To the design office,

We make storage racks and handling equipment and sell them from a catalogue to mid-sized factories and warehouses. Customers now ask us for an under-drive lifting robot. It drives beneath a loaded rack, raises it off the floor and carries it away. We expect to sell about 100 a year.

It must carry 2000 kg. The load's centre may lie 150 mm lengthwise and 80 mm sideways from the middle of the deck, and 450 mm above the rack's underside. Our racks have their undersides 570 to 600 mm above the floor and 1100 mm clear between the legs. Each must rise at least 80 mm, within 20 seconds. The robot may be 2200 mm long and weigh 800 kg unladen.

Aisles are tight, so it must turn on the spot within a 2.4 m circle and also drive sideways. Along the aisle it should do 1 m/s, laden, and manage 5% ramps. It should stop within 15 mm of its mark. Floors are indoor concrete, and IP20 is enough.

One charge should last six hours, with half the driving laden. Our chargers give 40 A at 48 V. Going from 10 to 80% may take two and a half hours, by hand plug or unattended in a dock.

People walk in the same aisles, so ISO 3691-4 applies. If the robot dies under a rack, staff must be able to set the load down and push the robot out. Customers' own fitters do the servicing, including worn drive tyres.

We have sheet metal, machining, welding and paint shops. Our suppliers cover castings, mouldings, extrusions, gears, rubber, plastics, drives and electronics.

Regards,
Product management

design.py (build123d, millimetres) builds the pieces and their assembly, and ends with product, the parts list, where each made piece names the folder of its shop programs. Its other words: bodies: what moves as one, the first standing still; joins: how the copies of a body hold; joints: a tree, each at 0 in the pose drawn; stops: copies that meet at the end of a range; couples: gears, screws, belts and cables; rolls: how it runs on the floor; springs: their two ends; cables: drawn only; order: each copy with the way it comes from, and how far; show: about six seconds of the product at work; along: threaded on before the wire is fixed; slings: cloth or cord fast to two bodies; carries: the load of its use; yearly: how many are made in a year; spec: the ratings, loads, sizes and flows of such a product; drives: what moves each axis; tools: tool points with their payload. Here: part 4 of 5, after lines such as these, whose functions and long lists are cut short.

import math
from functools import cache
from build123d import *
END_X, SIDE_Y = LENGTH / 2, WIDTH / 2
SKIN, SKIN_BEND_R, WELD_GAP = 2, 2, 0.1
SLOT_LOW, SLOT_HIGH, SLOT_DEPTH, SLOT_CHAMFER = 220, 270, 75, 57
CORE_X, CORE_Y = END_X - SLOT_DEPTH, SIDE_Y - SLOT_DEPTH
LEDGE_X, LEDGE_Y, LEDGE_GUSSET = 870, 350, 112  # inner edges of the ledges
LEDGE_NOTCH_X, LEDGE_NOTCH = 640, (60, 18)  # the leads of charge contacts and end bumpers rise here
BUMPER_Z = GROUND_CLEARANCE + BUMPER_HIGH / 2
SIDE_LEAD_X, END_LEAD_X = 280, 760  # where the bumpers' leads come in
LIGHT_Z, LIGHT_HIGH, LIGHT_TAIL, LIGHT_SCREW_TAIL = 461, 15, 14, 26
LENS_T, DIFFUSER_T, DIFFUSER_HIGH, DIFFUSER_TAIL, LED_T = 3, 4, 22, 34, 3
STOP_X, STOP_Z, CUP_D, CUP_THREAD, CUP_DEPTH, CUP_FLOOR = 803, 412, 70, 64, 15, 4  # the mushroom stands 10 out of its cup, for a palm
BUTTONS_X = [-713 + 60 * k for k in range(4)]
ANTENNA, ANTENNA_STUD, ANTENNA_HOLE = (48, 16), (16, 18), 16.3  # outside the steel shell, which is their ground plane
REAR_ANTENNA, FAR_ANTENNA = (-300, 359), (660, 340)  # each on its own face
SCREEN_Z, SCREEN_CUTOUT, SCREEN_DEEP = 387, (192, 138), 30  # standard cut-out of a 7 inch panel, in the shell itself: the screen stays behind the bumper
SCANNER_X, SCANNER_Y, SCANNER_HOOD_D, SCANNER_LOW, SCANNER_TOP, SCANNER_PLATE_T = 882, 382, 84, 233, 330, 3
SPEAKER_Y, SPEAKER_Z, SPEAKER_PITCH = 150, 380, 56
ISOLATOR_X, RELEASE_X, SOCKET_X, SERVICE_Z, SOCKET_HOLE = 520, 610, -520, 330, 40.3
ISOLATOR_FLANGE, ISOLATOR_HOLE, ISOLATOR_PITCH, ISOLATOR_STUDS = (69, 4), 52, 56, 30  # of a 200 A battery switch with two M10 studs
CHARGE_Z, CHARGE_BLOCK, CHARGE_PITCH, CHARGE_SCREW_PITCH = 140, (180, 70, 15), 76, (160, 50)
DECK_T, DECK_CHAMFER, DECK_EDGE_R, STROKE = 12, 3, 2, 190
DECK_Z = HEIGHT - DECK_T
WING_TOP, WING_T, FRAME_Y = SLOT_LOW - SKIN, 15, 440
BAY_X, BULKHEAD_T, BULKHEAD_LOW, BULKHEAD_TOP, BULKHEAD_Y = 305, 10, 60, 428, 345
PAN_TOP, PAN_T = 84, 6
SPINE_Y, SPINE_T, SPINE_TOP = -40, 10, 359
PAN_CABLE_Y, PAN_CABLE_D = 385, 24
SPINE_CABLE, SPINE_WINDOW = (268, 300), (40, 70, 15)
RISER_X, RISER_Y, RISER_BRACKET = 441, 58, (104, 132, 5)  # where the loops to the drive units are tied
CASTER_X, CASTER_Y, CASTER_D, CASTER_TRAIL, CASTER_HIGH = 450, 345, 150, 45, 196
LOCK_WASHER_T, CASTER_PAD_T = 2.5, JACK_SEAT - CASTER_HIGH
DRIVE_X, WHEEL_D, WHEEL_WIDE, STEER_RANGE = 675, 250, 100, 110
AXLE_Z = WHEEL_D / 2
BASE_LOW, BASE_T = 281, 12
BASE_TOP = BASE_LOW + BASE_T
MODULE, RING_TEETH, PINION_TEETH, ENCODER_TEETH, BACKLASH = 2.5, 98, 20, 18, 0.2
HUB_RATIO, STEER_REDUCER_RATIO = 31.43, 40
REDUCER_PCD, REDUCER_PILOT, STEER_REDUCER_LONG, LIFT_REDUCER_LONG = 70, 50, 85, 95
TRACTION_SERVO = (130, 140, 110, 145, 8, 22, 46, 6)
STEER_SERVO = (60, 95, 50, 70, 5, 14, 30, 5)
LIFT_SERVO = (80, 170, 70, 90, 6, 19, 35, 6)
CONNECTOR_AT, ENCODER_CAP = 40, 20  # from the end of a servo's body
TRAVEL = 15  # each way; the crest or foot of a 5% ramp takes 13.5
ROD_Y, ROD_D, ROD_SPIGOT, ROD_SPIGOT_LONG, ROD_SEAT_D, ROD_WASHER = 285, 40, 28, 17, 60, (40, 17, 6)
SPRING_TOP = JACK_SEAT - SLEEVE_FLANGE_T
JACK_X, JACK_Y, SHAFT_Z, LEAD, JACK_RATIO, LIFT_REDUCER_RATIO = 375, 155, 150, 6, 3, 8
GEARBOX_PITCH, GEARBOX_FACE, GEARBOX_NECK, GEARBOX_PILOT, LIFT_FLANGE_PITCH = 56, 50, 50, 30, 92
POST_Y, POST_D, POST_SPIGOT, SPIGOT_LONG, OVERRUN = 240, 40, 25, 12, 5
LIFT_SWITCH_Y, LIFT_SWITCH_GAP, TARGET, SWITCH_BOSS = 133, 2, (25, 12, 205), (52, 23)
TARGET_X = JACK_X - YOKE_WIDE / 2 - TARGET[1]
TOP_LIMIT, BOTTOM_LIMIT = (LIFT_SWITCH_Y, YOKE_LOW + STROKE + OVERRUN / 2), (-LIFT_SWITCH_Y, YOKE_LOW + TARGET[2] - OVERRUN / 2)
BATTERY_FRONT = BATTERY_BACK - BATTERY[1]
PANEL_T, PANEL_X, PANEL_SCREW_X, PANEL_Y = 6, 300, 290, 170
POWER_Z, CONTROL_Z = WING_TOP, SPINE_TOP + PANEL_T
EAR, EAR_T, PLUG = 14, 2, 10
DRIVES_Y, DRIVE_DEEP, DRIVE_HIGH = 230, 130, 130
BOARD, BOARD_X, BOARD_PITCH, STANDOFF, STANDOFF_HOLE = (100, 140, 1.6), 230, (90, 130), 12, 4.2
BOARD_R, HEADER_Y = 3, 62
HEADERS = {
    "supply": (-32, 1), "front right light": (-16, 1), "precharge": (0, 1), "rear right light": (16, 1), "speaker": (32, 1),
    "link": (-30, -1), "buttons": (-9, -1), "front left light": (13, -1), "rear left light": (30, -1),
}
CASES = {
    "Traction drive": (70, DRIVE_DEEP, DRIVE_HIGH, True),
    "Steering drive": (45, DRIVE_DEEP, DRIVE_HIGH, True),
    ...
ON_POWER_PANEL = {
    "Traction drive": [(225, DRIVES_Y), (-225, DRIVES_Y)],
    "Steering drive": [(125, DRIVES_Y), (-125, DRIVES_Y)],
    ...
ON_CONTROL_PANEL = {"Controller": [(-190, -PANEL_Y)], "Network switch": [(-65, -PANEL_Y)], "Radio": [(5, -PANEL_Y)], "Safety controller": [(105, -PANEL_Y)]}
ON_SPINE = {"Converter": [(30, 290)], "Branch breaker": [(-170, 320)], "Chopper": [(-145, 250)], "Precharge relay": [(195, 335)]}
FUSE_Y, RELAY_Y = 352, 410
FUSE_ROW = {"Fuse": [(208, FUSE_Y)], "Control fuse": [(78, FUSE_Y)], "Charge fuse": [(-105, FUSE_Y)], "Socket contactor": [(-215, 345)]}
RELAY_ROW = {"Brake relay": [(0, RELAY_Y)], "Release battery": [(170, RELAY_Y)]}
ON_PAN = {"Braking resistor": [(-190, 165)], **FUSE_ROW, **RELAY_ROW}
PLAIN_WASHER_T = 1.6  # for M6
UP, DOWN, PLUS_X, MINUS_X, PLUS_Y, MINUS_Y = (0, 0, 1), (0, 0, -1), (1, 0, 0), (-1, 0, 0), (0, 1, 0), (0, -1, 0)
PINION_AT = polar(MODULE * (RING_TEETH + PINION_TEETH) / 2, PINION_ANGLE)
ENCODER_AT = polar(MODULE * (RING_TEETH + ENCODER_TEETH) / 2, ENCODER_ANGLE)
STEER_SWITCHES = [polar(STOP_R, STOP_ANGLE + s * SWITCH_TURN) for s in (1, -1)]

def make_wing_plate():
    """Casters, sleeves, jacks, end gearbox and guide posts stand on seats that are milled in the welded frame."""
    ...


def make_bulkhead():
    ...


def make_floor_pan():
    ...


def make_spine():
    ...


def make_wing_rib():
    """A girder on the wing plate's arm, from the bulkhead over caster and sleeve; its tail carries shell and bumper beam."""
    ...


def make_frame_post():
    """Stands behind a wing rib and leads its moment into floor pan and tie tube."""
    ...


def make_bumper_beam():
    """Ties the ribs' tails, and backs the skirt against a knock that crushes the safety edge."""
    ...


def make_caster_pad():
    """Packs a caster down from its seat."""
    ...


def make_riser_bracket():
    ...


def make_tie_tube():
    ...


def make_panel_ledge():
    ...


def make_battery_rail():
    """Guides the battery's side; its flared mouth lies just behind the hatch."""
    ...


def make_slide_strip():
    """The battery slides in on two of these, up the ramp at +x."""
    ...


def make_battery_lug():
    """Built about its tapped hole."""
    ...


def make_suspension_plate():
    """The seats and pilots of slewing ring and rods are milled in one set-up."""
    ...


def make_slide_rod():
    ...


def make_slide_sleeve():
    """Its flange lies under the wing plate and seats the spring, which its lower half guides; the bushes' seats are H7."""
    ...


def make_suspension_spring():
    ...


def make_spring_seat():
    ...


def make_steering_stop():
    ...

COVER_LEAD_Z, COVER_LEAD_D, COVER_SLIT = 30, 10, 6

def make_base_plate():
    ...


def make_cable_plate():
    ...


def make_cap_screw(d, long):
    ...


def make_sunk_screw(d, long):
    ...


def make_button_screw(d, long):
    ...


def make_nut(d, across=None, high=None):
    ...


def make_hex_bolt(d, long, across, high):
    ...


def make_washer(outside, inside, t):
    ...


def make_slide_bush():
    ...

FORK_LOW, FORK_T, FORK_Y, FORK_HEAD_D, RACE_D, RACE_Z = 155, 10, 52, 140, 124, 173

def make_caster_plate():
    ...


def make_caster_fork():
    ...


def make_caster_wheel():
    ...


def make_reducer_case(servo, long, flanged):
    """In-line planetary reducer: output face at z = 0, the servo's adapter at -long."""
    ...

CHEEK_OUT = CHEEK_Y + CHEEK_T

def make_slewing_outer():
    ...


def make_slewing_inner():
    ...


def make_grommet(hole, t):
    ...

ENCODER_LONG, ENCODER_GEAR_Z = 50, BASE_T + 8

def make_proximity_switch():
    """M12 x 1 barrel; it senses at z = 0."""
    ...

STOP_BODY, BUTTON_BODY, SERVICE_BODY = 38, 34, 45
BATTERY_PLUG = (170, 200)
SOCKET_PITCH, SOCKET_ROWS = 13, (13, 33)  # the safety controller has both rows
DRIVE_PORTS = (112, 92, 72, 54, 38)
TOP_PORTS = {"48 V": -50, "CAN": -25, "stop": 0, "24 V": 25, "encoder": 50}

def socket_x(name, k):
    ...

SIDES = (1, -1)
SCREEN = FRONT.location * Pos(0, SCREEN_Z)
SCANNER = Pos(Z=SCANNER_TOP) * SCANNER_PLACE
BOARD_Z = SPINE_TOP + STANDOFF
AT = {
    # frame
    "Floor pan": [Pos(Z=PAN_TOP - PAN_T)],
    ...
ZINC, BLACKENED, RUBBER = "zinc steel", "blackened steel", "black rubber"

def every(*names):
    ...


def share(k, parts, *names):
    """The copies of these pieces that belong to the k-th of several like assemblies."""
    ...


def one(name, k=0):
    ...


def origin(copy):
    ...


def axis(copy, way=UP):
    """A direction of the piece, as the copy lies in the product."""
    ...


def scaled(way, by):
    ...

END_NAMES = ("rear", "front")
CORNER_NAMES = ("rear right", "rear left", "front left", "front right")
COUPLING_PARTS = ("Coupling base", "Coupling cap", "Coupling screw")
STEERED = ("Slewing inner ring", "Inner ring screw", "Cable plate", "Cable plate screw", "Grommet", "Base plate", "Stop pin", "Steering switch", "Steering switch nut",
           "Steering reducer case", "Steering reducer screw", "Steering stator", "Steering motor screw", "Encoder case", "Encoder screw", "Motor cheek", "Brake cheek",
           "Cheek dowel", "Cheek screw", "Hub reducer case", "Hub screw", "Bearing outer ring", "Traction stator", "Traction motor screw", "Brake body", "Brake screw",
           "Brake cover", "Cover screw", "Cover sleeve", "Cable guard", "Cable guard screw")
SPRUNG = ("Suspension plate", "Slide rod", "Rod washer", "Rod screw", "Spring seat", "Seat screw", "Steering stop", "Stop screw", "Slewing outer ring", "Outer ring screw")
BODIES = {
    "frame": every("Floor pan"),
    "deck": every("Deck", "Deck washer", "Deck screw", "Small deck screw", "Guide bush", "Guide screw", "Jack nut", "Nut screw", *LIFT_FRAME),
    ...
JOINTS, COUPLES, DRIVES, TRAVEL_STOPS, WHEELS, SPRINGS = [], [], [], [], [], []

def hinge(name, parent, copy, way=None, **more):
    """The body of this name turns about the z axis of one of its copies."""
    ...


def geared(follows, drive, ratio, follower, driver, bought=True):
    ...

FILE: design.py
# Lift: servo, 8:1 reducer, three 1:1 bevel gearboxes, four 3:1 jacks of 6 mm lead. 3000 rpm give 190 mm in 15.2 s. 2000 kg and the deck
# take 2.6 Nm of the motor's 3.18. The screws lock themselves (3.8 degrees of lead, 5.9 of friction), so each corner stays up whatever fails
# before it. The drive's 40 A give 4.9 Nm at most: 36 Nm in one line shaft and 20 kN on each of its jacks if one end of the deck is caught.
# The range runs from stop to stop; the controller works from 0 to 190. The train is listed from the deck back to the motor.
JOINTS.append({"name": "lift", "type": "slide", "on": "frame", "moves": "deck", "at": [0, 0, DECK_Z], "axis": UP, "range": [-OVERRUN, STROKE + OVERRUN]})
TRAVEL_STOPS += [{"joint": "lift", "at": end, "between": ["Guide bush-1", stop]} for end, stop in ((-OVERRUN, "Wing plate-1"), (STROKE + OVERRUN, "Stop washer-1"))]
DRIVES.append({"joint": "lift", "by": ["Lift stator-1", "Lift rotor-1"], "rated": 25500, "peak": 39500, "speed": 12.5, "brake": True})
for k, corner in enumerate(CORNER_NAMES):
    BODIES[f"{corner} spindle"] = [one("Jack spindle", k)]
    hinge(f"{corner} spindle", "frame", one("Jack spindle", k))
    geared(f"{corner} spindle", "lift", -360 / LEAD, one("Jack spindle", k), one("Jack nut", k))
for k, end in enumerate(END_NAMES):
    BODIES[f"{end} cross shaft"] = share(k, 2, "Jack input", "End gearbox output") + share(k + 2, 4, "Shaft key") + share(k, 4, *COUPLING_PARTS)
    hinge(f"{end} cross shaft", "frame", one("End gearbox output", k), axis(one("Jack input", 2 * k)))
    geared(f"{end} cross shaft", f"{CORNER_NAMES[2 * k]} spindle", -JACK_RATIO, one("Jack input", 2 * k), one("Jack spindle", 2 * k))
hinge("line shaft", "frame", "Middle gearbox output-1")
for k, end in enumerate(END_NAMES):
    geared("line shaft", f"{end} cross shaft", 1, one("End gearbox input", k), one("End gearbox output", k))
hinge("lift carrier", "frame", "Middle gearbox input-1")
geared("lift carrier", "line shaft", -1, "Middle gearbox input-1", "Middle gearbox output-1")
hinge("lift rotor", "frame", "Lift rotor-1", PLUS_Y)
geared("lift rotor", "lift carrier", LIFT_REDUCER_RATIO, "Lift reducer sun-1", "Lift reducer carrier-1")

# At a friction of 0.6 a wheel grips with 1.6 kN and its brake gives 1.5, so it doesn't lock; a 5% slope takes 1.9 kN of the two wheels' 3.2.
for k, end in enumerate(END_NAMES):
    slide, steer, wheel = f"{end} suspension", f"{end} steering", f"{end} wheel"
    BODIES |= {
        slide: share(k, 2, *SPRUNG),
        steer: share(k, 2, *STEERED),
        wheel: share(k, 2, "Wheel centre", "Wheel tyre", "Wheel screw", "Hub reducer carrier", "Bearing inner ring"),
        f"{end} traction rotor": share(k, 2, "Traction rotor", "Hub reducer sun", "Brake disc"),
        f"{end} pinion": share(k, 2, "Pinion", "Pinion washer", "Pinion screw", "Steering reducer carrier"),
        f"{end} steering rotor": share(k, 2, "Steering rotor", "Steering reducer sun"),
        f"{end} encoder": share(k, 2, "Encoder shaft", "Encoder gear", "Encoder set screw"),
    }
    JOINTS.append({"name": slide, "type": "slide", "on": "frame", "moves": slide, "at": origin(one("Suspension plate", k)), "axis": UP, "range": [-TRAVEL, TRAVEL]})
    TRAVEL_STOPS += [{"joint": slide, "at": end_of_travel, "between": [stop, one("Slide sleeve", 2 * k)]}
                     for end_of_travel, stop in ((-TRAVEL, one("Suspension plate", k)), (TRAVEL, one("Spring seat", 2 * k)))]
    SPRINGS += [{"copy": c, "from": ["frame", [*origin(c)[:2], SPRING_TOP]], "to": [slide, origin(c)]} for c in share(k, 2, "Suspension spring")]
    hinge(steer, slide, one("Slewing inner ring", k), range=[-STEER_RANGE, STEER_RANGE])
    hinge(wheel, steer, one("Wheel centre", k), PLUS_Y)
    hinge(f"{end} traction rotor", steer, one("Hub reducer sun", k), PLUS_Y)
    hinge(f"{end} pinion", steer, one("Pinion", k))
    hinge(f"{end} steering rotor", steer, one("Steering rotor", k))
    hinge(f"{end} encoder", steer, one("Encoder shaft", k))
    geared(f"{end} traction rotor", wheel, HUB_RATIO, one("Hub reducer sun", k), one("Hub reducer carrier", k))
    geared(f"{end} pinion", steer, RING_TEETH / PINION_TEETH, one("Pinion", k), one("Slewing outer ring", k), bought=False)
    geared(f"{end} encoder", steer, RING_TEETH / ENCODER_TEETH, one("Encoder gear", k), one("Slewing outer ring", k), bought=False)
    geared(f"{end} steering rotor", f"{end} pinion", STEER_REDUCER_RATIO, one("Steering reducer sun", k), one("Steering reducer carrier", k))
    DRIVES += [{"joint": steer, "by": share(k, 2, "Steering stator", "Steering rotor"), "rated": 210, "peak": 400, "speed": 91.8, "brake": False},
               {"joint": wheel, "by": share(k, 2, "Traction stator", "Traction rotor"), "rated": 225, "peak": 560, "speed": 550, "brake": True}]
    WHEELS.append([wheel, one("Wheel tyre", k)])

for k, corner in enumerate(CORNER_NAMES):
    BODIES[f"{corner} caster"] = [one("Caster fork", k)]
    JOINTS.append({"name": f"{corner} caster", "type": "hinge", "on": "frame", "moves": f"{corner} caster", "at": [*origin(one("Caster fork", k))[:2], RACE_Z], "axis": UP})
    for side, copy in zip(("a", "b"), share(k, 4, "Caster wheel")):
        BODIES[f"{corner} roller {side}"] = [copy]
        hinge(f"{corner} roller {side}", f"{corner} caster", copy, PLUS_Y)
        WHEELS.append([f"{corner} roller {side}", copy])


def joined(how, first, second):
    """Pairs the copies of two pieces, share by share."""
    parts = min(len(AT[first]), len(AT[second]))
    return [[a, b, how] for k in range(parts) for a in share(k, parts, first) for b in share(k, parts, second)]


def all_joined(how, first, second):
    return [[a, b, how] for a in every(first) for b in every(second)]


JOINS = [
    # MIG welds of the frame and the lift frame
    *[j for name in ("Floor pan", "Spine", "Tie tube") for j in all_joined("weld", name, "Bulkhead")],
    *joined("weld", "Spine", "Floor pan"), *joined("weld", "Battery rail", "Floor pan"), *joined("weld", "Battery lug", "Bulkhead"),
    *[[one("Panel ledge", k), one("Bulkhead", k % 2), "weld"] for k in range(4)],
    *joined("weld", "Wing plate", "Bulkhead"), *joined("weld", "Wing rib", "Wing plate"), *joined("weld", "Wing rib", "Bulkhead"), *joined("weld", "Riser bracket", "Wing plate"),
    *joined("weld", "Bumper beam", "Wing rib"), *joined("weld", "Frame post", "Bulkhead"), *joined("weld", "Frame post", "Floor pan"),
    *[[post, one("Tie tube", origin(post)[1] < 0), "weld"] for post in every("Frame post")],
    *[[target, "Yoke web-1", "weld"] for target in every("Switch target")],
    *joined("weld", "Yoke web", "Yoke plate"), *[j for name in ("Yoke web", "End tube", "Cross channel") for j in all_joined("weld", name, "Lift beam")],
    # TIG welds of the shell
    *joined("weld", "Slot wall", "Lower ledge"), *joined("weld", "Slot wall", "Upper ledge"),
    *[j for band in ("Near band", "Far band") for name in ("Upper ledge", "Top rim") for j in all_joined("weld", name, band)],
    ["Near band-1", "Far band-1", "weld"], ["Rear skirt-1", "Lower ledge-1", "weld"], ["Front skirt-1", "Lower ledge-2", "weld"],
    *all_joined("weld", "Side skirt", "Lower ledge"), *joined("weld", "Opening frame", "Side skirt"),
    *[[one("Opening frame", k), skirt, "weld"] for k, skirt in enumerate(("Rear skirt-1", "Front skirt-1", "Front skirt-1", "Rear skirt-1"))],
    *[[tab, band if origin(tab)[2] > SLOT_HIGH else one("Side skirt", k), "weld"] for k, band in enumerate(("Near band-1", "Far band-1")) for tab in share(k, 2, "Hatch tab")],
    *joined("weld", "Hatch top", "Hatch foot"),
    # Pressed and bonded. Every screw in a tapped hole also gets medium threadlocker, which has no word here
    *joined("press", "Cover sleeve", "Brake cover"), *joined("glue", "Battery pad", "Battery bar"), *joined("glue", "Spine trim", "Spine"), *joined("glue", "Bulkhead trim", "Bulkhead"),
    *joined("press", "Slide bush", "Slide sleeve"), *joined("press", "Bearing inner ring", "Hub reducer carrier"),
    *[[c, one("Brake cheek" if k % 2 else "Motor cheek", k // 4), "press"] for k, c in enumerate(every("Cheek dowel"))],
    *joined("glue", "Ledge trim", "Lower ledge"), *joined("glue", "Bellows", "Top rim"), *joined("glue", "Bellows", "Deck"), *joined("press", "Clinch nut", "Rear skirt"), *joined("press", "Standoff", "Control panel"),
    *joined("glue", "Light lens", "Light diffuser"), *joined("glue", "LED strip", "Light diffuser"), *joined("glue", "Vent mesh", "Far band"),
]


# ---- Order of assembly

def put(copies, way=None, travel=None):
    return [{"put": copies, **({"from": list(way), "travel": travel} if way else {})}]


def each(copies, way, travel):
    return [step for c in copies for step in put([c], way, travel)]


def along_axis(copies, travel=60, sign=1):
    """Screws, nuts and the like come in along their own z; those that lie alike share a step."""
    ways = {}
    for c in copies:
        ways.setdefault(tuple(v + 0.0 for v in scaled(axis(c), sign)), []).append(c)
    return [step for way, alike in ways.items() for step in put(alike, way, travel)]


def by_path(copies, *moves):
    return [{"put": copies, "path": [list(m) for m in moves]}]


def inward(copy):
    """In through the open top of the shell, then out under its rim and down."""
    x, y, z = origin(copy)
    return by_path([copy], scaled(UP, SCANNER_TOP + 50 - z), (-math.copysign(70, x), -math.copysign(70, y), 0), scaled(UP, 160))


def under_ledge(copy):
    """A nut goes onto its stud from below: through the scanner slot, or from inside the shell."""
    x, y, _ = origin(copy)
    in_slot = abs(x) + abs(y) > CORE_X + CORE_Y - SLOT_CHAMFER
    aside = [math.copysign(120, v if in_slot else -v) for v in (x, y)]
    return by_path([copy], scaled(DOWN, 15), (*aside, 0), *([] if in_slot else [scaled(UP, 300)]))


def group(name, steps):
    return [{"group": name, "steps": steps}]


def wheel_steps(k):
    """The wheel between its cheeks, with motor and brake. For a new tyre it comes down by four screws, which are reached under the raised deck."""
    mine = lambda *names: share(k, 2, *names)
    motor_side = axis(one("Hub reducer case", k))
    brake_side = scaled(motor_side, -1)
    return [
        *put(mine("Wheel centre", "Wheel tyre")),
        *put(mine("Hub reducer case", "Hub reducer carrier", "Hub reducer sun"), motor_side, 200), *along_axis(mine("Wheel screw"), 100),
        # A sleeve presses the inner ring on while the wheel's iron rim lies on a ring anvil; the case hangs free, so the reducer's bearings take none of the force.
        *put(mine("Bearing inner ring", "Bearing outer ring"), brake_side, 80),
        *put(mine("Motor cheek"), motor_side, 60), *along_axis(mine("Hub screw")),
        *put(mine("Traction stator", "Traction rotor"), motor_side, 100), *along_axis(mine("Traction motor screw"), 200),
        *put(mine("Brake cheek"), brake_side, 80),
        *put(mine("Cable guard"), UP, 60), *along_axis(mine("Cable guard screw")), *along_axis(mine("Cheek dowel")),
        *put(mine("Brake body", "Brake disc"), brake_side, 120), *along_axis(mine("Brake screw"), 100),
        *put(mine("Brake cover"), brake_side, 120), *along_axis(mine("Cover screw"), 120), *put(mine("Cover sleeve"), UP, 20),
    ]


def steering_steps(k):
    """The base plate with slewing ring, steering motor and encoder."""
    mine = lambda *names: share(k, 2, *names)
    return [
        *put(mine("Base plate")), *put(mine("Encoder case", "Encoder shaft"), DOWN, 100), *along_axis(mine("Encoder screw")),
        *put(mine("Steering reducer case", "Steering reducer carrier", "Steering reducer sun"), DOWN, 100), *along_axis(mine("Steering reducer screw")),
        *put(mine("Steering stator", "Steering rotor"), DOWN, 100), *along_axis(mine("Steering motor screw"), 200),
        *along_axis(mine("Stop pin", "Steering switch"), 80), *along_axis(mine("Steering switch nut")),
        *put(mine("Encoder gear"), UP, 60), *along_axis(mine("Encoder set screw"), 12),
        *put(mine("Slewing outer ring", "Slewing inner ring"), UP, 80), *along_axis(mine("Inner ring screw"), 80),
        *put(mine("Pinion"), UP, 60), *put(mine("Pinion washer"), UP, 40), *along_axis(mine("Pinion screw")),
        *put(mine("Cable plate"), UP, 40), *along_axis(mine("Cable plate screw")), *put(mine("Grommet"), UP, 40),
    ]


def coupling_steps(k):
    """The base goes behind the shaft from the side, then the caps and their screws."""
    base = one("Coupling base", k)
    out = axis(base, PLUS_X)
    return [*by_path([base], scaled(out, -12 if k < 4 else -28), *([scaled(DOWN, 200)] if k < 4 else [(30 if k in (4, 7) else -30, 0, 0), (0, 45, 0), scaled(UP, 400)])),
            *put(share(k, 8, "Coupling cap"), out, 60), *along_axis(share(k, 8, "Coupling screw"))]


def slide_steps(k):
    """The suspension plate with its rods and the steering's stop."""
    mine = lambda *names: share(k, 2, *names)
    return [
        *put(mine("Suspension plate")), *put(mine("Slide rod", "Steering stop"), DOWN, 40),
        *along_axis(mine("Rod washer")), *along_axis(mine("Rod screw", "Stop screw")),
    ]


def beside_fork(copy, drop):
    """A caster's screw or washer comes up beside the fork, and then in under the plate."""
    y = origin(copy)[1]
    return by_path([copy], scaled(DOWN, drop), (0, math.copysign(28, abs(y) - CASTER_Y) * math.copysign(1, y), 0), scaled(DOWN, 220))


FRAME_STEPS = [
    *put(every("Floor pan")), *put(["Bulkhead-1"], PLUS_X, 100), *put(["Bulkhead-2"], MINUS_X, 100),
    *put(every("Spine"), UP, 400), *put(every("Battery rail", "Battery lug", "Frame post"), UP, 400), *put(every("Panel ledge"), UP, 300), *put(every("Tie tube"), UP, 100),
    *put(["Wing plate-1"], PLUS_X, 100), *put(["Wing plate-2"], MINUS_X, 100), *put(every("Wing rib"), UP, 400), *put(every("Riser bracket"), UP, 300),
    *along_axis(every("Bumper beam")),
    *put(every("Slide strip"), MINUS_Y, 420), *along_axis(every("Strip screw")),
    *put(every("Pan grommet"), UP, 40), *put(every("Spine trim"), PLUS_Y, 20), *along_axis(every("Bulkhead trim"), 20),
]
# The nuts are brought to one height before the couplings are closed: each jaw further is 0.5 mm.
LIFT_DRIVE_STEPS = [
    *put(every("Camera"), DOWN, 60), *along_axis(every("Camera screw")),
    *[s for k in range(2) for s in by_path(share(k, 2, "End gearbox case", "End gearbox output", "End gearbox input"), scaled(DOWN, 4), (SIDES[k] * 60, 0, 0), scaled(DOWN, 220))],
    *along_axis(every("End gearbox screw")),
    *[s for k in range(4) for s in put(share(k, 4, "Jack case", "Jack spindle", "Jack nut", "Jack input"), DOWN, 500)], *along_axis(every("Jack screw")),
    *put(every("Middle gearbox case", "Middle gearbox output", "Middle gearbox input"), UP, 400), *along_axis(every("Middle gearbox screw")),
    *put(every("Line shaft"), UP, 400), *[s for c in every("Shaft key") for s in put([c], axis(c, PLUS_X), 40)], *[s for k in range(8) for s in coupling_steps(k)],
    *put(every("Shaft guard"), DOWN, 220), *along_axis(every("Guard screw")),
    *put(every("Lift reducer case", "Lift reducer carrier", "Lift reducer sun"), PLUS_Y, 450), *along_axis(every("Lift reducer screw"), 120),
    *put(every("Lift stator", "Lift rotor"), PLUS_Y, 400), *along_axis(every("Lift motor screw"), 200),
]
# The springs go on squeezed in spring clamps, which come off once the seats are screwed tight.
SUSPENSION_STEPS = [
    *put(every("Guide post"), UP, 300), *[s for c in every("Clamp washer") for s in by_path([c], scaled(DOWN, 15), (0, math.copysign(20, origin(c)[1]), 0), scaled(DOWN, 220))],
    *put(every("Foot screw"), DOWN, 220),
    *put(every("Caster pad"), DOWN, 220), *[s for k in range(4) for s in put(share(k, 4, "Caster plate", "Caster fork", "Caster wheel"), DOWN, 220)],
    *[s for name, drop in (("Caster washer", 13), ("Caster screw", 36)) for c in every(name) for s in beside_fork(c, drop)],
    *[s for k in range(4) for s in [*group(f"sleeve {k + 1}", [*put([one("Slide sleeve", k)]), *along_axis(share(k, 4, "Slide bush"), 40)]), *put([f"@sleeve {k + 1}"], DOWN, 300)]],
    *along_axis(every("Sleeve washer")), *along_axis(every("Sleeve screw")),
    *[s for k, end in enumerate(END_NAMES) for s in [*group(f"{end} slide", slide_steps(k)), *put([f"@{end} slide"], UP, 300)]],
    *put(every("Suspension spring"), DOWN, 160), *along_axis(every("Spring seat")), *along_axis(every("Seat screw")),
    *[s for k, end in enumerate(END_NAMES) for s in [*group(f"{end} steering head", steering_steps(k)), *put([f"@{end} steering head"], DOWN, 360)]],
    *along_axis(every("Outer ring screw")),
    *[s for k, end in enumerate(END_NAMES) for s in [*group(f"{end} wheel unit", wheel_steps(k)), *put([f"@{end} wheel unit"], DOWN, 300)]],
    *along_axis(every("Cheek screw"), 80),
]
ELECTRIC_STEPS = [
    *put(every("Braking resistor"), UP, 400), *put(every(*FUSE_ROW), PLUS_Y, 160), *put(every(*RELAY_ROW), PLUS_Y, 80),
    *by_path(every("Pan unit screw"), scaled(UP, 150), scaled(PLUS_Y, 450)),
    *put(every(*ON_SPINE), PLUS_Y, 520), *along_axis(every("Spine unit screw")),
    *group("power panel", [*put(every("Power panel")), *put(every(*ON_POWER_PANEL), UP, 160), *along_axis(every("Power unit screw"), 160)]),
    *put(["@power panel"], UP, 300), *along_axis(share(0, 2, "Panel screw")),
    *group("control panel", [*put(every("Control panel")), *put(every("Standoff"), DOWN, 30), *put(every(*ON_CONTROL_PANEL, "Light board"), UP, 100), *along_axis(every("Control unit screw", "Board screw"), 100)]),
    *put(["@control panel"], UP, 160), *along_axis(share(1, 2, "Panel screw")),
    *put(every("Switch carrier"), MINUS_X, 30), *along_axis(every("Carrier screw"), 30), *put(every("Lift switch"), MINUS_X, 50), *put(every("Lift switch nut"), MINUS_X, 35),
]
SHELL_STEPS = [
    *put(["Lower ledge-1"]), *put(["Rear skirt-1"], PLUS_X, 600), *put(["Side skirt-1"], MINUS_Y, 60), *put(["Side skirt-2"], PLUS_Y, 60),
    *put(["Lower ledge-2"], UP, 60), *put(["Front skirt-1"], MINUS_X, 600), *put(every("Opening frame"), DOWN, 220),
    *put(every("Slot wall"), UP, 80), *put(every("Upper ledge"), UP, 60),
    *put(["Near band-1"], MINUS_Y, 500), *put(["Far band-1"], PLUS_Y, 500), *along_axis(every("Hatch tab"), 60, -1), *each(every("Top rim"), UP, 40),
    *along_axis(every("Clinch nut")),
    *put(["End bumper-1"], PLUS_X, 450), *put(["End bumper-2"], MINUS_X, 450), *put(["Side bumper-1"], MINUS_Y, 60), *put(["Side bumper-2"], PLUS_Y, 60), *along_axis(every("Bumper screw")),
    *[s for c in every("Ledge trim") for s in put([c], axis(c, MINUS_Y), 30)],
    *[s for c in every("Scanner stud") for s in inward(c)],
    *[s for c in every("Ledge nut", "Levelling nut") for s in (inward(c) if origin(c)[2] > SLOT_HIGH else under_ledge(c))],
    *[s for k, end in enumerate(END_NAMES) for s in [
        *group(f"{end} scanner", [*put(share(k, 2, "Scanner")), *put(share(k, 2, "Scanner plate"), UP, 30), *along_axis(share(k, 2, "Scanner screw"))]),
        *by_path([f"@{end} scanner"], scaled(UP, 112), scaled(axis(one("Scanner", k), MINUS_X), 130), scaled(UP, 200))]],
    *[s for c in every("Scanner nut") for s in inward(c)],
    *[s for k in range(4) for s in [
        *group(f"light {k + 1}", [*put([one("Light diffuser", k)]), *put([one("LED strip", k)], axis(one("LED strip", k), (-1, -1, 0)), 40)]),
        *put([f"@light {k + 1}"], axis(one("Light lens", k), (-1, -1, 0)), 80), *put([one("Light lens", k)], axis(one("Light lens", k), (1, 1, 0)), 40)]],
    *along_axis(every("Light screw")), *[s for c in every("Light nut") for s in along_axis([c], 80)],
    *along_axis(every("Stop cup")), *along_axis(every("Cup nut")), *[s for k in range(4) for s in put(share(k, 4, "Stop switch", "Stop mushroom"), axis(one("Stop switch", k)), 90)], *along_axis(every("Stop switch nut")),
    *along_axis(every("Push button", "Isolator", "Release switch", "Charge socket"), 80), *along_axis(every("Isolator screw")), *along_axis(every("Panel nut", "Socket nut", "Isolator nut")),
    *along_axis(every("Antenna", "Speaker", "Vent mesh")), *along_axis(every("Antenna nut", "Speaker screw")), *along_axis(every("Speaker nut")),
    *put(every("Screen", "Screen glass"), axis("Screen-1"), 80), *along_axis(every("Screen clamp"), 200, -1), *along_axis(every("Screen screw"), 200),
]
LIFT_FRAME_STEPS = [
    *put(["Lift beam-1"]), *put(every("Cross channel", "End tube"), UP, 80), *put(["Lift beam-2"], MINUS_Y, 80), *put(every("Yoke web"), DOWN, 200), *put(every("Yoke plate"), DOWN, 60),
    *put(every("Switch target"), DOWN, 220),
]
CLOSING_STEPS = [
    *group("shell", SHELL_STEPS), *put(["@shell"], UP, 480), *along_axis(every("Shell washer")), *along_axis(every("Shell screw")),
    *group("charge contacts", [*put(every("Charge block")), *along_axis(every("Charge contact")), *along_axis(every("Contact screw")), *along_axis(every("Contact nut"))]),
    *put(["@charge contacts"], PLUS_X, 80), *along_axis(every("Block screw")),
    *put(every("Guide bush"), UP, 300), *group("lift frame", LIFT_FRAME_STEPS), *put(["@lift frame"], UP, 320), *along_axis(every("Guide screw", "Nut screw"), 300),
    *put(every("Stop washer"), UP, 60), *along_axis(every("Post screw")),
    *put(every("Battery"), MINUS_Y, 480), *group("battery bar", [*put(every("Battery bar")), *put(every("Battery pad"), PLUS_Y, 20)]),
    *put(["@battery bar"], MINUS_Y, 160), *along_axis(every("Bar screw"), 160),
    *[s for k, (side, way) in enumerate((("near", MINUS_Y), ("far", PLUS_Y))) for s in [
        *group(f"{side} hatch", [*put([one("Hatch foot", k)]), *put([one("Hatch top", k)], UP, 40)]), *put([f"@{side} hatch"], way, 140)]],
    *along_axis(every("Hatch screw")),
    *put(every("Bellows"), UP, 40), *put(every("Deck"), UP, 60), *along_axis(every("Deck washer")), *along_axis(every("Deck screw", "Small deck screw")),
]

# ---- Cables
# 48 V rail: battery (105 Ah, 150 A fuse) > isolator > main contactor > fused bus block, in 25 mm2. From the block: two traction
#   drives (61 A each, silicone cores of 10 mm2), two steering drives (10 A), the lift drive (26 A) and the chopper. At 58 V the chopper puts
#   72 A through 0.8 ohm: 4.2 kW, against 3.1 kW that come back when the tyres brake at their grip. A 10 A fuse, fed ahead of the contactor
#   in 6 mm2, guards the converter (5 A) and the precharge relay, so the controls start with the isolator and stay on after a stop. The
#   relay (coil from the light board) fills the drives through 22 ohm, 2.4 A at most; the main contactor closes once they report 90%.
# Charging, 40 A, through a 63 A fuse to the battery's side of the isolator, so no charger makes anything live behind the isolator. Socket
#   and rear contacts each have a contactor, and are dead without it. The charger closes the socket's through one pair of pilot contacts,
#   and so also wakes a flat robot; the plug bridges the other pair, and the safety controller then holds STO and brakes. That controller
#   closes the dock's contactor only at standstill in the dock, and reads it back by its mirror contact. Minus on the bus block.
# 24 V rail, 200 W of the converter's 360. Each branch has its own channel of the breaker: controller (18 W, 2 A), network switch (3 W, 1 A),
#   radio (5 W, 1 A), safety controller (9 W, and 20 W for scanners, lift switches and coils; 3 A), light board (20 W, 2 A), the five drives
#   in a chain (logic, encoders and limit switches, 50 W, 4 A) and the brake relay (brakes 65 W, release battery 10 W; 4 A). A short is
#   held to its channel's current and cut off, so the others stay up; switching the isolator off and on resets it.
#   The controller feeds screen and camera, the light board four LED strips, four buttons and the speaker.
# Each traction drive: motor, safety encoder. Each steering drive: motor, motor encoder, absolute safety encoder, two limit
#   switches. Lift drive: motor, absolute encoder. Controller > drives: CANopen; > battery: its BMS.
# Brakes: both wheel brakes and the lift's hang on the brake relay, which cuts both their poles. The key puts the release battery on its
#   release input, past fuses, isolator, BMS and converter: that opens them for half an hour, to push the robot or wind the deck down.
#   The key's second contact makes the safety controller hold STO.
# Safety controller, two channels. In: four stop buttons, four bumpers, two scanners, the safety encoders of both wheels and both steering
#   axes (passed on by their drives), the lift's top and bottom limits, the reset button, the key, the socket's pilot, the brake relay's
#   read-back, and the vehicle controller's requests through the network switch. Out: stop and STO chain of all five drives, the brake
#   relay, main and dock contactors, the choice of scanner fields. At a limit the lift may only move away from it.
#   The fields follow speed and steering angle: 0.3 m/s at most sideways, and 1.5 m ahead at 1 m/s, the most it ever allows. From there the
#   brakes alone stop it laden, down a 5% slope, in 0.8 m after 0.21 m of response. The narrow field for racks and dock is allowed only below 0.1 m/s, where it stops
#   within the bumper's travel. A scanner or bumper stops it on the motors' ramp (SS1), then STO and brakes follow and the contactor stays
#   in. A stop button drops the contactor as well.
# Each cable is drawn as one round, without its plugs, lugs and ties (every 200 mm, and twice on riser brackets and cable guards)
POWER, MOTOR, SIGNAL, SAFETY, DATA = "red rubber", "orange rubber", "grey rubber", "yellow rubber", "green rubber"
CABLES = []
BEND = 3.3  # bend radius, in cable diameters


def lead(d, finish, *corners, body="frame", moving_from=0):
    """A cable along straight runs with round bends; from the corner moving_from on it rides on body."""
    points = [Vector(*c) for c in corners]
    ways = [(b - a).normalized() for a, b in zip(points, points[1:])]
    through = [(0, points[0], ways[0])]
    for k in range(1, len(points) - 1):
        reach = BEND * d * math.tan(math.radians(ways[k - 1].get_angle(ways[k])) / 2)
        through += [(k, points[k] - ways[k - 1] * reach, ways[k - 1]), (k, points[k] + ways[k] * reach, ways[k])]
    through.append((len(points) - 1, points[-1], ways[-1]))
    CABLES.append({"d": d, "finish": finish, "through": [[body if k >= moving_from else "frame", [round(v, 2) for v in p], [round(v, 4) for v in w]] for k, p, w in through]})


def flipped(s, *points):
    """Points of the rear half, turned to the front if s is -1."""
    return [(s * x, s * y, z) for x, y, z in points]


PORT_Y, DRIVE_TOP, BUS_TOP, STUD_TOP = DRIVES_Y - DRIVE_DEEP / 2 - PLUG, POWER_Z + DRIVE_HIGH + PLUG, POWER_Z + CASES["Bus block"][2], POWER_Z + CASES["Contactor"][2]
LANE_Z, RUN_Z, UPPER_Z = WING_TOP + 8, *(CONTROL_Z + z for z in SOCKET_ROWS)
SWITCH_END, SLACK = BASE_TOP - 44, 130

MOTOR_PLUG_Y, MOTOR_PLUG_Z = CHEEK_OUT + TRACTION_SERVO[1] - CONNECTOR_AT, AXLE_Z + TRACTION_SERVO[0] / 2 + 16
STEER_PLUG_Y, STEER_PLUG_Z = round(PINION_AT[1]) - STEER_SERVO[0] / 2 - 8, BASE_LOW - STEER_REDUCER_LONG - STEER_SERVO[1] + CONNECTOR_AT
COVER_LEAD_Y = -CHEEK_OUT - COVER_LEAD_Z
(BX, BY), (AX, AY) = STEER_SWITCHES
(RELAY_X, _), (RELAY_LONG, RELAY_WIDE, RELAY_HIGH, _) = ON_PAN["Brake relay"][0], CASES["Brake relay"]
RELAY_TOP, RELAY_BACK, RELAY_SIDE_Z = PAN_TOP + RELAY_HIGH, RELAY_Y - RELAY_WIDE / 2 + 8, PAN_TOP + RELAY_HIGH - 8
# Diameter, colour, source, its port, x on the port, lane under the yoke, height of the loop, then the way in the unit from the grommet down.
UNIT_LEADS = [
    (15, MOTOR, "Traction drive", 0, 16, 92, 406, [(0, 14, 266), (0, MOTOR_PLUG_Y, 266), (0, MOTOR_PLUG_Y, MOTOR_PLUG_Z)]),
    (6, DATA, "Traction drive", 1, -2, 74, 380, [(-16, 8, 262), (-16, MOTOR_PLUG_Y, 262), (-16, MOTOR_PLUG_Y, MOTOR_PLUG_Z)]),
    (5, SAFETY, "Brake relay", None, 45, 66, 419, [(0, -22, 261), (0, COVER_LEAD_Y, 261), (0, COVER_LEAD_Y, AXLE_Z + 55)]),
    (7, MOTOR, "Steering drive", 0, -12, 57, 426, [(8, -6, 272), (8, -168, 272), (8, -168, STEER_PLUG_Z + 7), (50, STEER_PLUG_Y - 5, STEER_PLUG_Z + 7), (91, STEER_PLUG_Y - 5, STEER_PLUG_Z + 7)]),
    (6, DATA, "Steering drive", 1, -5, 47, 392, [(-7, -5, 272), (-7, -168, 272), (-7, -168, STEER_PLUG_Z - 7), (50, STEER_PLUG_Y - 5, STEER_PLUG_Z - 7), (91, STEER_PLUG_Y - 5, STEER_PLUG_Z - 7)]),
    (5, DATA, "Steering drive", 2, 1, 37, 433, [(16, -16, 261), (16, -108, 261), (16, -108, 208), (*ENCODER_AT, 208), (*ENCODER_AT, BASE_LOW - ENCODER_LONG)]),
    (4, SIGNAL, "Steering drive", 3, 7, 28, 438, [(15, 8, 261), (15, 106, 261), (AX, 106, 261), (AX, 106, 228), (AX, AY, 228), (AX, AY, SWITCH_END)]),
    (4, SIGNAL, "Steering drive", 4, 12, 20, 386, [(-15, -14, 261), (-15, BY, 261), (-48, BY, 261), (-48, BY, 228), (BX, BY, 228), (BX, BY, SWITCH_END)]),
]
# Between riser and ring each lead bows out sideways, which gives the slack for steering and springing.
for k, s in enumerate(SIDES):
    for d, finish, source, port, offset, lane, top, inside in UNIT_LEADS:
        if source == "Brake relay":  # up behind the hatch, and between two drives
            x, z = s * 165, 290
            start = [(s * offset, RELAY_BACK, RELAY_TOP), (s * offset, RELAY_BACK, 200), (s * offset, 318, 200), (x, 318, 200), (x, 318, z)]
        else:
            x, z = ON_POWER_PANEL[source][k][0] + s * offset, POWER_Z + DRIVE_PORTS[port]
            start = [(x, PORT_Y, z)]
        way = flipped(s, *[(DRIVE_X + u, v, w) for u, v, w in [(*inside[0][:2], top), *inside]])
        fixed = [*start, (x, lane, z), (x, lane, LANE_Z), (s * RISER_X, lane, LANE_Z), (s * RISER_X, lane, top), (s * (RISER_X + DRIVE_X) / 2, lane + SLACK, top)]
        lead(d, finish, *fixed, *way, body=f"{END_NAMES[k]} steering", moving_from=len(fixed))

# Lift motor and its brake; chopper and braking resistor
LIFT_PORT_Y, LIFT_PLUG_Y, LIFT_PLUG_Z = 2 * DRIVES_Y - PORT_Y, GEARBOX_FACE + LIFT_REDUCER_LONG + LIFT_SERVO[1] - CONNECTOR_AT + 15, SHAFT_Z + 48
for d, finish, x, port in ((8, MOTOR, -10, 0), (6, DATA, 6, 1)):
    lead(d, finish, (x, LIFT_PORT_Y, POWER_Z + DRIVE_PORTS[port]), (x, 340, POWER_Z + DRIVE_PORTS[port]), (x, 340, LIFT_PLUG_Z), (x, LIFT_PLUG_Y, LIFT_PLUG_Z))
lead(5, SAFETY, (34, RELAY_BACK, RELAY_TOP), (34, RELAY_BACK, LIFT_PLUG_Z), (16, 320, LIFT_PLUG_Z), (16, LIFT_PLUG_Y, LIFT_PLUG_Z))
SPINE_FRONT = SPINE_Y + CASES["Converter"][2]
CHOPPER_LOW, RESISTOR_END = ON_SPINE["Chopper"][0][1] - CASES["Chopper"][1] / 2, ON_PAN["Braking resistor"][0][1] - CASES["Braking resistor"][1] / 2
lead(8, POWER, (-65, 122, 245), (-100, 122, 245), (-100, SPINE_FRONT, 245))
lead(8, POWER, (-175, -26, CHOPPER_LOW), (-175, -26, PAN_TOP + 20), (-175, RESISTOR_END, PAN_TOP + 20))

# Battery, fuse, isolator, contactor, bus block, drives
PLUG_X, PLUG_Y, INNER_Y, SERVICE_Y = BATTERY_PLUG[0] + 35, BATTERY_FRONT - 12, BULKHEAD_Y + 17, SIDE_Y - SERVICE_BODY
LOW_STUD, HIGH_STUD, WINDOW_X = SERVICE_Z - ISOLATOR_STUDS / 2, SERVICE_Z + ISOLATOR_STUDS / 2, SPINE_CABLE[0] - 4
FUSE_TOP, FUSE_BACK, DROP_Y = PAN_TOP + CASES["Fuse"][2], FUSE_Y - CASES["Fuse"][1] / 2, FUSE_Y - 10
lead(10, POWER, (PLUG_X, PLUG_Y, 310), (WINDOW_X, PLUG_Y, 310), (WINDOW_X, 20, 310), (282, 110, 310), (282, 290, 310), (243, DROP_Y, 296), (243, DROP_Y, FUSE_TOP))
lead(10, RUBBER, (PLUG_X, PLUG_Y, 295), (WINDOW_X, PLUG_Y, 295), (WINDOW_X, 6, 286), (190, 6, 250), (102, 6, 250), (102, 122, 242), (65, 122, 242))
lead(10, POWER, (173, DROP_Y, FUSE_TOP), (173, DROP_Y, LOW_STUD), (240, INNER_Y, LOW_STUD), (ISOLATOR_X, INNER_Y, LOW_STUD), (ISOLATOR_X, SERVICE_Y, LOW_STUD))
lead(10, POWER, (ISOLATOR_X, SERVICE_Y, HIGH_STUD), (ISOLATOR_X, INNER_Y, HIGH_STUD), (59, INNER_Y, HIGH_STUD), (59, 48, HIGH_STUD), (59, 48, STUD_TOP))
lead(10, POWER, (31, 48, STUD_TOP), (31, 48, 325), (12, 115, 325), (12, 115, BUS_TOP))
for d, x, drive_x, z in ((12, 43, 225, 418), (7, 27, 118, 400), (8, 0, 0, 400), (7, -27, -118, 400), (12, -43, -225, 418)):
    lead(d, POWER, (x, 126, BUS_TOP), (x, 126, z), (drive_x, DRIVES_Y + TOP_PORTS["48 V"], z), (drive_x, DRIVES_Y + TOP_PORTS["48 V"], DRIVE_TOP))

# Control fuse and converter; the precharge relay is fed from the converter's inlet, behind that fuse
CONTROL_FUSE_TOP = PAN_TOP + CASES["Control fuse"][2]
lead(7, POWER, (59, 54, 282), (59, DROP_Y + 3, 282), (59, DROP_Y + 3, CONTROL_FUSE_TOP))
lead(5, POWER, (95, DROP_Y + 2, CONTROL_FUSE_TOP), (95, DROP_Y + 2, 300), (84, 280, 300), (84, SPINE_FRONT, 300))
lead(5, RUBBER, (-56, 112, BUS_TOP), (-56, 112, 305), (-45, 80, 305), (-45, SPINE_FRONT, 305))
lead(4, POWER, (110, -22, 328), (160, -22, 328))
lead(4, POWER, (170, -12, 332), (170, 8, 332), (104, 8, 332), (104, 111, 332), (38, 111, 332), (38, 111, BUS_TOP))

# Charging: contacts and end bumpers come along the outside of the wing rib, and up through the notch in the ledge
(SWITCH_X, SWITCH_Y), SWITCH_TOP = ON_PAN["Socket contactor"][0], PAN_TOP + CASES["Socket contactor"][2]
lead(10, POWER, (173, FUSE_BACK, PAN_TOP + 14), (173, 298, PAN_TOP + 14), (-72, 298, PAN_TOP + 14), (-72, FUSE_BACK, PAN_TOP + 14))
lead(8, POWER, (-138, DROP_Y, FUSE_TOP), (-138, DROP_Y, 336), (-72, DROP_Y, 336), (-72, 110, 322), (-31, 48, 322), (-31, 48, STUD_TOP))
lead(8, POWER, (-138, INNER_Y, FUSE_TOP), (-138, INNER_Y, 185), (SWITCH_X + 14, SWITCH_Y, 185), (SWITCH_X + 14, SWITCH_Y, SWITCH_TOP))
CONTACT_X, OUTER_Y = END_X - 12, LEDGE_Y + 8


def along_rib(y, x, z, rise_x, top):
    """From a charge contact round the rib's leg, through the ledge and forward."""
    return [(CONTACT_X, y, CHARGE_Z + 4), (CONTACT_X, y, z), (CONTACT_X, OUTER_Y, z), (rise_x, OUTER_Y, z), (rise_x, OUTER_Y, top), (x, OUTER_Y, top)]


lead(8, POWER, *along_rib(38, -59, 178, LEDGE_NOTCH_X, 254), (-59, OUTER_Y, 345), (-59, 48, 345), (-59, 48, STUD_TOP))
lead(8, RUBBER, *along_rib(-38, 74, 192, LEDGE_NOTCH_X + 14, 268), (74, 200, 245), (58, 155, 245), (58, 137, 245))
lead(8, POWER, (SOCKET_X, SERVICE_Y, SERVICE_Z + 6), (SOCKET_X, INNER_Y, SERVICE_Z + 6), (-290, INNER_Y, SERVICE_Z + 6), (SWITCH_X - 14, SWITCH_Y, SERVICE_Z + 6), (SWITCH_X - 14, SWITCH_Y, SWITCH_TOP))
lead(8, RUBBER, (SOCKET_X, SERVICE_Y, SERVICE_Z - 6), (SOCKET_X, INNER_Y, SERVICE_Z - 6), (-84, INNER_Y, SERVICE_Z - 6), (-84, 270, 285), (-70, 185, 245), (-58, 152, 245), (-58, 137, 245))
PILOT_Y = INNER_Y + 20
lead(4, SIGNAL, (SOCKET_X + 12, SERVICE_Y, SERVICE_Z), (SOCKET_X + 12, PILOT_Y, SERVICE_Z), (-260, PILOT_Y, 300), (SWITCH_X, INNER_Y + 2, 300), (SWITCH_X, INNER_Y + 2, SWITCH_TOP - 10))


def socket(name, k, side, out=0, z=RUN_Z):
    """A socket of a unit on the control panel, or a point so far in front of it."""
    return (ON_CONTROL_PANEL[name][0][0] + socket_x(name, k), -PANEL_Y + side * (CASES[name][1] / 2 + PLUG + out), z)


def header(x, side):
    """A connector on the light board."""
    return (BOARD_X + x, -PANEL_Y + side * HEADER_Y, BOARD_Z + BOARD[2] + 2.4)


def along_side(start, lane, to_x):
    """Out under the tie tube, then along the shell; the outer lanes lie higher, so that their leads pass over the inner ones."""
    z = RUN_Z + 0.8 * (abs(lane) - 384)
    return [start, (start[0], math.copysign(322, lane), RUN_Z), (start[0], lane, z), (to_x, lane, z)]


# 24 V
BREAKER_TOP = ON_SPINE["Branch breaker"][0][1] + CASES["Branch breaker"][1] / 2
lead(7, POWER, (-50, -16, 320), (-90, -16, 320))
lead(5, POWER, (-178, SPINE_FRONT, 320), (-178, 310, 320), (-178, 310, 135), (-178, RELAY_Y, 135), (-110, RELAY_Y, RELAY_SIDE_Z), (-RELAY_LONG / 2, RELAY_Y, RELAY_SIDE_Z))
lead(5, POWER, (RELAY_LONG / 2, RELAY_Y + 12, RELAY_SIDE_Z), (ON_PAN["Release battery"][0][0] - CASES["Release battery"][0] / 2, RELAY_Y + 12, RELAY_SIDE_Z))
lead(5, POWER, (-177, -22, BREAKER_TOP), (-177, -22, RUN_Z), socket("Controller", 3, 1))
for k, end in enumerate((socket("Network switch", 1, 1), socket("Radio", 1, 1), socket("Safety controller", 0, 1), header(HEADERS["supply"][0], 1))):
    x, y = -104 - 14 * k, -30 + 7 * k
    lead(5, POWER, (x, y, BREAKER_TOP), (x, y, 396 + 6 * k), (end[0], y, 396 + 6 * k), (end[0], -80, end[2]), end)
DRIVES_X = sorted(x for name in ("Traction drive", "Steering drive", "Lift drive") for x, _ in ON_POWER_PANEL[name])
SUPPLY_Y, CAN_Y, STOP_Y, ENCODER_Y = (DRIVES_Y + TOP_PORTS[name] for name in ("24 V", "CAN", "stop", "encoder"))
lead(5, POWER, (-240, -22, BREAKER_TOP), (-240, -22, RUN_Z), (-270, 150, RUN_Z), (-270, SUPPLY_Y, RUN_Z), (DRIVES_X[0] - 7, SUPPLY_Y, RUN_Z), (DRIVES_X[0] - 7, SUPPLY_Y, DRIVE_TOP))

# Data
lead(5, DATA, socket("Controller", 4, 1), socket("Controller", 4, 1, 20), socket("Network switch", 0, 1, 20), socket("Network switch", 0, 1))
lead(5, DATA, socket("Network switch", 2, -1), socket("Network switch", 2, -1, 20), socket("Radio", 0, -1, 20), socket("Radio", 0, -1))
lead(5, DATA, (-22, -14, PAN_TOP + 8), (-40, -14, PAN_TOP + 8), (-66, -30, PAN_TOP + 8), (-66, -30, 430), (-203, -30, 430), (-203, -80, RUN_Z), socket("Controller", 1, 1))
LINK = header(HEADERS["link"][0], -1)
lead(4, DATA, socket("Controller", 4, -1), socket("Controller", 4, -1, 12), (-164, -285, 396), (LINK[0], -285, 396), (LINK[0], -252, LINK[2]), LINK)
lead(4, DATA, socket("Controller", 3, -1), (-177, -356, RUN_Z), (-177, -356, 330), (BATTERY_PLUG[0] - 35, -356, 330))
lead(4, DATA, socket("Controller", 0, 1), (-216, 100, RUN_Z), (-250, 165, RUN_Z), (DRIVES_X[0] - 7, CAN_Y, RUN_Z), (DRIVES_X[0] - 7, CAN_Y, DRIVE_TOP))
lead(4, SAFETY, socket("Safety controller", 7, 1), (150.5, 60, RUN_Z + 9), (246, 160, RUN_Z + 9), (DRIVES_X[-1] + 7, STOP_Y, RUN_Z + 9), (DRIVES_X[-1] + 7, STOP_Y, DRIVE_TOP))
for a, b in zip(DRIVES_X, DRIVES_X[1:]):
    for finish, y in ((DATA, CAN_Y), (SAFETY, STOP_Y), (POWER, SUPPLY_Y)):
        lead(4, finish, (a + 7, y, DRIVE_TOP), (a + 7, y, DRIVE_TOP + 14), (b - 7, y, DRIVE_TOP + 14), (b - 7, y, DRIVE_TOP))
COIL = header(HEADERS["precharge"][0], 1)
lead(4, SIGNAL, COIL, (COIL[0], -60, COIL[2]), (COIL[0] - 10, -26, COIL[2]), (COIL[0] - 10, -26, 349))


def over_top(k, z):
    """From the upper row of the safety controller, up over the other leads."""
    start = socket("Safety controller", k, 1, z=UPPER_Z)
    return [start, (start[0], -80, UPPER_Z), (start[0], -55, z), (start[0], -20, z)]


# Safety controller: contactors, encoders, brake relay and its key, lift switches, the socket's pilot, network switch
lead(4, SAFETY, socket("Safety controller", 1, 1), (72.5, -30, RUN_Z), (94, 40, RUN_Z - 15), (94, 40, 266), (72, 40, 266))
lead(4, SAFETY, *over_top(0, 434), (-88, 48, 434), (-88, 48, 255), (-73, 48, 255))
for k, x in enumerate(DRIVES_X[:2] + DRIVES_X[3:]):
    lead(4, SAFETY, *over_top(k + 1, 442), (x + 6, ENCODER_Y, 442), (x + 6, ENCODER_Y, DRIVE_TOP))
lead(4, SAFETY, *over_top(5, 434), (-34, 298, 434), (-34, 298, 375), (-34, 345, 330), (-34, 345, 135), (-34, RELAY_BACK, 135), (-34, RELAY_BACK, RELAY_TOP))
lead(5, SAFETY, (RELAY_LONG / 2, RELAY_BACK, RELAY_SIDE_Z), (75, RELAY_BACK, RELAY_SIDE_Z), (95, 379, RELAY_SIDE_Z), (135, 379, RELAY_SIDE_Z), (135, 379, 150), (210, 346, 190), (210, 346, 290),
     (250, 385, 290), (RELEASE_X, 385, 290), (RELEASE_X, 385, SERVICE_Z), (RELEASE_X, SIDE_Y - BUTTON_BODY, SERVICE_Z))
LIFT_SWITCH_END = TARGET_X - LIFT_SWITCH_GAP - 45
lead(4, SAFETY, *over_top(6, TOP_LIMIT[1]), (235, *TOP_LIMIT), (LIFT_SWITCH_END, *TOP_LIMIT))
LIMIT_START = socket("Safety controller", 7, -1, z=UPPER_Z)
lead(4, SAFETY, LIMIT_START, (LIMIT_START[0], -262, UPPER_Z), (256, -262, 420), (256, BOTTOM_LIMIT[0], 420), (256, *BOTTOM_LIMIT), (LIFT_SWITCH_END, *BOTTOM_LIMIT))
lead(4, SAFETY, *over_top(7, 451), (-178, 298, 451), (-178, 298, 356), (-178, PILOT_Y, 356), (SOCKET_X - 12, PILOT_Y, 360), (SOCKET_X - 12, PILOT_Y, SERVICE_Z), (SOCKET_X - 12, SERVICE_Y, SERVICE_Z))
LINK_A, LINK_B = socket("Network switch", 1, -1), socket("Safety controller", 0, -1, z=UPPER_Z)
lead(5, DATA, LINK_A, socket("Network switch", 1, -1, 14), (LINK_A[0], -280, UPPER_Z + 8), (LINK_B[0], -280, UPPER_Z + 8), (LINK_B[0], -256, UPPER_Z), LINK_B)

# Screen, antennas, speaker, buttons
BACK = [tuple((SCREEN * Pos(30, -40, -SCREEN_DEEP - out)).position) for out in (6, 60)]
lead(6, DATA, *along_side(socket("Controller", 0, -1), -INNER_Y, -640), (-740, -300, 400), (-900, -270, 400), *BACK[::-1])
lead(3, RUBBER, socket("Radio", 1, -1), (11.5, -355, RUN_Z), (60, -355, REAR_ANTENNA[1]), (860, -355, REAR_ANTENNA[1]), (900, *REAR_ANTENNA), (END_X - ANTENNA_STUD[1], *REAR_ANTENNA))  # over the battery's way out
lead(3, RUBBER, socket("Radio", 0, 1), socket("Radio", 0, 1, 150), (-14, 110, RUN_Z), (-14, 170, RUN_Z), (-20, INNER_Y, RUN_Z + 6), (-FAR_ANTENNA[0], INNER_Y, RUN_Z),
     (-FAR_ANTENNA[0], INNER_Y, FAR_ANTENNA[1]), (-FAR_ANTENNA[0], SIDE_Y - ANTENNA_STUD[1], FAR_ANTENNA[1]))
lead(4, SIGNAL, *along_side(header(HEADERS["speaker"][0], 1), INNER_Y, 620), (740, 290, 400), (900, 265, 400), (900, SPEAKER_Y, SPEAKER_Z), (END_X - SKIN - 28, SPEAKER_Y, SPEAKER_Z))
BUTTON_Y = BUTTON_BODY - SIDE_Y
lead(5, SIGNAL, *along_side(header(HEADERS["buttons"][0], -1), -404, -440), (-490, -396, STOP_Z), (BUTTONS_X[-1] + 4, -396, STOP_Z), (BUTTONS_X[-1] + 4, BUTTON_Y, STOP_Z))
RESET_X = BUTTONS_X[-1]  # this button's contact goes to the safety controller, its lamp to the light board
lead(4, SAFETY, *along_side(socket("Safety controller", 4, -1), -397, -440), (-490, -392, STOP_Z - 7), (RESET_X, -392, STOP_Z - 7), (RESET_X, BUTTON_Y, STOP_Z - 7))
for a, b in zip(BUTTONS_X, BUTTONS_X[1:]):
    lead(4, SIGNAL, (a + 4, BUTTON_Y, STOP_Z), (a + 4, -400, STOP_Z), (b - 4, -400, STOP_Z), (b - 4, BUTTON_Y, STOP_Z))

# Corner lights and stop buttons
LED_Y = SIDE_Y - SKIN - DIFFUSER_T - LED_T - 0.15
for (i, j), name, k in (((-1, -1), "front left light", 1), ((1, -1), "rear left light", 7), ((-1, 1), "front right light", 2), ((1, 1), "rear right light", 6)):
    lead(4, SIGNAL, *along_side(header(HEADERS[name][0], j), j * 411, i * 843), (i * 843, j * 411, LIGHT_Z), (i * 843, j * LED_Y, LIGHT_Z))
    lead(4, SAFETY, *along_side(socket("Safety controller", k, j), j * 383, i * 700), (i * 765, j * 368, STOP_Z), (i * STOP_X, j * 368, STOP_Z), (i * STOP_X, j * (SIDE_Y - CUP_DEPTH - STOP_BODY), STOP_Z))

# Scanners and bumpers
for s, data, safe, end_bumper, side_bumper in ((1, 2, 4, 5, 3), (-1, 0, 0, 2, 5)):
    for finish, start, lane, across in ((DATA, socket("Network switch", data, s), 369, -28), (SAFETY, socket("Safety controller", safe, s), 376, 28)):
        plug, bend = (tuple((SCANNER * Pos(-out, across, (SLOT_HIGH + 5 - SCANNER_TOP) / 2)).position) for out in (62, 82))
        lead(5, finish, *along_side(start, s * lane, s * 690), *flipped(s, (*bend[:2], RUN_Z - 10), bend, plug))
    drop_x = LEDGE_NOTCH_X + 24
    lead(4, SAFETY, *along_side(socket("Safety controller", end_bumper, s), s * 390, s * drop_x),
         *flipped(s, (drop_x, 390, 330), (drop_x, OUTER_Y + 6, 290), (drop_x, OUTER_Y + 6, 110), (END_LEAD_X, 400, BUMPER_Z), (END_LEAD_X, SIDE_Y, BUMPER_Z)))
    start = socket("Safety controller", side_bumper, s)
    lead(4, SAFETY, start, (start[0], s * 270, RUN_Z), (start[0], s * 314, RUN_Z - 9), *flipped(s, (-252, 314, RUN_Z - 9), (-252, 314, 200), (-SIDE_LEAD_X, PAN_CABLE_Y, 200), (-SIDE_LEAD_X, PAN_CABLE_Y, BUMPER_Z), (-SIDE_LEAD_X, SIDE_Y, BUMPER_Z)))


if __name__ == "__main__":
    assembly = Compound(children=[
        *[p * make_floor_pan() for p in AT["Floor pan"]],  # Floor pan
        *[p * make_bulkhead() for p in AT["Bulkhead"]],  # Bulkhead
        *[p * make_spine() for p in AT["Spine"]],  # Spine
        *[p * make_tie_tube() for p in AT["Tie tube"]],  # Tie tube
        *[p * make_wing_plate() for p in AT["Wing plate"]],  # Wing plate
        *[p * make_wing_rib() for p in AT["Wing rib"]],  # Wing rib
        *[p * make_frame_post() for p in AT["Frame post"]],  # Frame post
        *[p * make_bumper_beam() for p in AT["Bumper beam"]],  # Bumper beam
        *[p * make_riser_bracket() for p in AT["Riser bracket"]],  # Riser bracket
        *[p * make_panel_ledge() for p in AT["Panel ledge"]],  # Panel ledge
        *[p * make_battery_rail() for p in AT["Battery rail"]],  # Battery rail
        *[p * make_battery_lug() for p in AT["Battery lug"]],  # Battery lug
        *[p * make_slide_strip() for p in AT["Slide strip"]],  # Slide strip
        *[p * make_sunk_screw(4, 10) for p in AT["Strip screw"]],  # Strip screw
        *[p * make_caster_plate() for p in AT["Caster plate"]],  # Caster plate
        *[p * make_caster_fork() for p in AT["Caster fork"]],  # Caster fork
        *[p * make_caster_wheel() for p in AT["Caster wheel"]],  # Caster wheel
        *[p * make_washer(19.5, 13, LOCK_WASHER_T) for p in AT["Caster washer"]],  # Caster washer
        *[p * make_hex_bolt(12, 35, 18, 7.5) for p in AT["Caster screw"]],  # Caster screw
        *[p * make_caster_pad() for p in AT["Caster pad"]],  # Caster pad
        *[p * make_slide_sleeve() for p in AT["Slide sleeve"]],  # Slide sleeve
        *[p * make_slide_bush() for p in AT["Slide bush"]],  # Slide bush
        *[p * make_washer(16, 8.4, PLAIN_WASHER_T) for p in AT["Sleeve washer"]],  # Sleeve washer
        *[p * make_cap_screw(8, 25) for p in AT["Sleeve screw"]],  # Sleeve screw
        *[p * make_suspension_plate() for p in AT["Suspension plate"]],  # Suspension plate
        *[p * make_slide_rod() for p in AT["Slide rod"]],  # Slide rod
        *[p * make_washer(*ROD_WASHER) for p in AT["Rod washer"]],  # Rod washer
        *[p * make_cap_screw(16, 40) for p in AT["Rod screw"]],  # Rod screw
        *[p * make_suspension_spring() for p in AT["Suspension spring"]],  # Suspension spring
        *[p * make_spring_seat() for p in AT["Spring seat"]],  # Spring seat
        *[p * make_sunk_screw(12, 30) for p in AT["Seat screw"]],  # Seat screw
        *[p * make_steering_stop() for p in AT["Steering stop"]],  # Steering stop
        *[p * make_cap_screw(10, 35) for p in AT["Stop screw"]],  # Stop screw
        *[p * make_slewing_outer() for p in AT["Slewing outer ring"]],  # Slewing outer ring
        *[p * make_slewing_inner() for p in AT["Slewing inner ring"]],  # Slewing inner ring
        *[p * make_cap_screw(8, 35) for p in AT["Outer ring screw"]],  # Outer ring screw
        *[p * make_cap_screw(8, 35) for p in AT["Inner ring screw"]],  # Inner ring screw
        *[p * make_cable_plate() for p in AT["Cable plate"]],  # Cable plate
        *[p * make_button_screw(5, 10) for p in AT["Cable plate screw"]],  # Cable plate screw
        *[p * make_grommet(68, SKIN) for p in AT["Grommet"]],  # Grommet
        *[p * make_base_plate() for p in AT["Base plate"]],  # Base plate
        *[p * make_cap_screw(10, 12) for p in AT["Stop pin"]],  # Stop pin
        *[p * make_proximity_switch() for p in AT["Steering switch"]],  # Steering switch
        *[p * make_nut(12, 17, 4) for p in AT["Steering switch nut"]],  # Steering switch nut
        *[p * make_reducer_case(STEER_SERVO, STEER_REDUCER_LONG, False) for p in AT["Steering reducer case"]],  # Steering reducer case
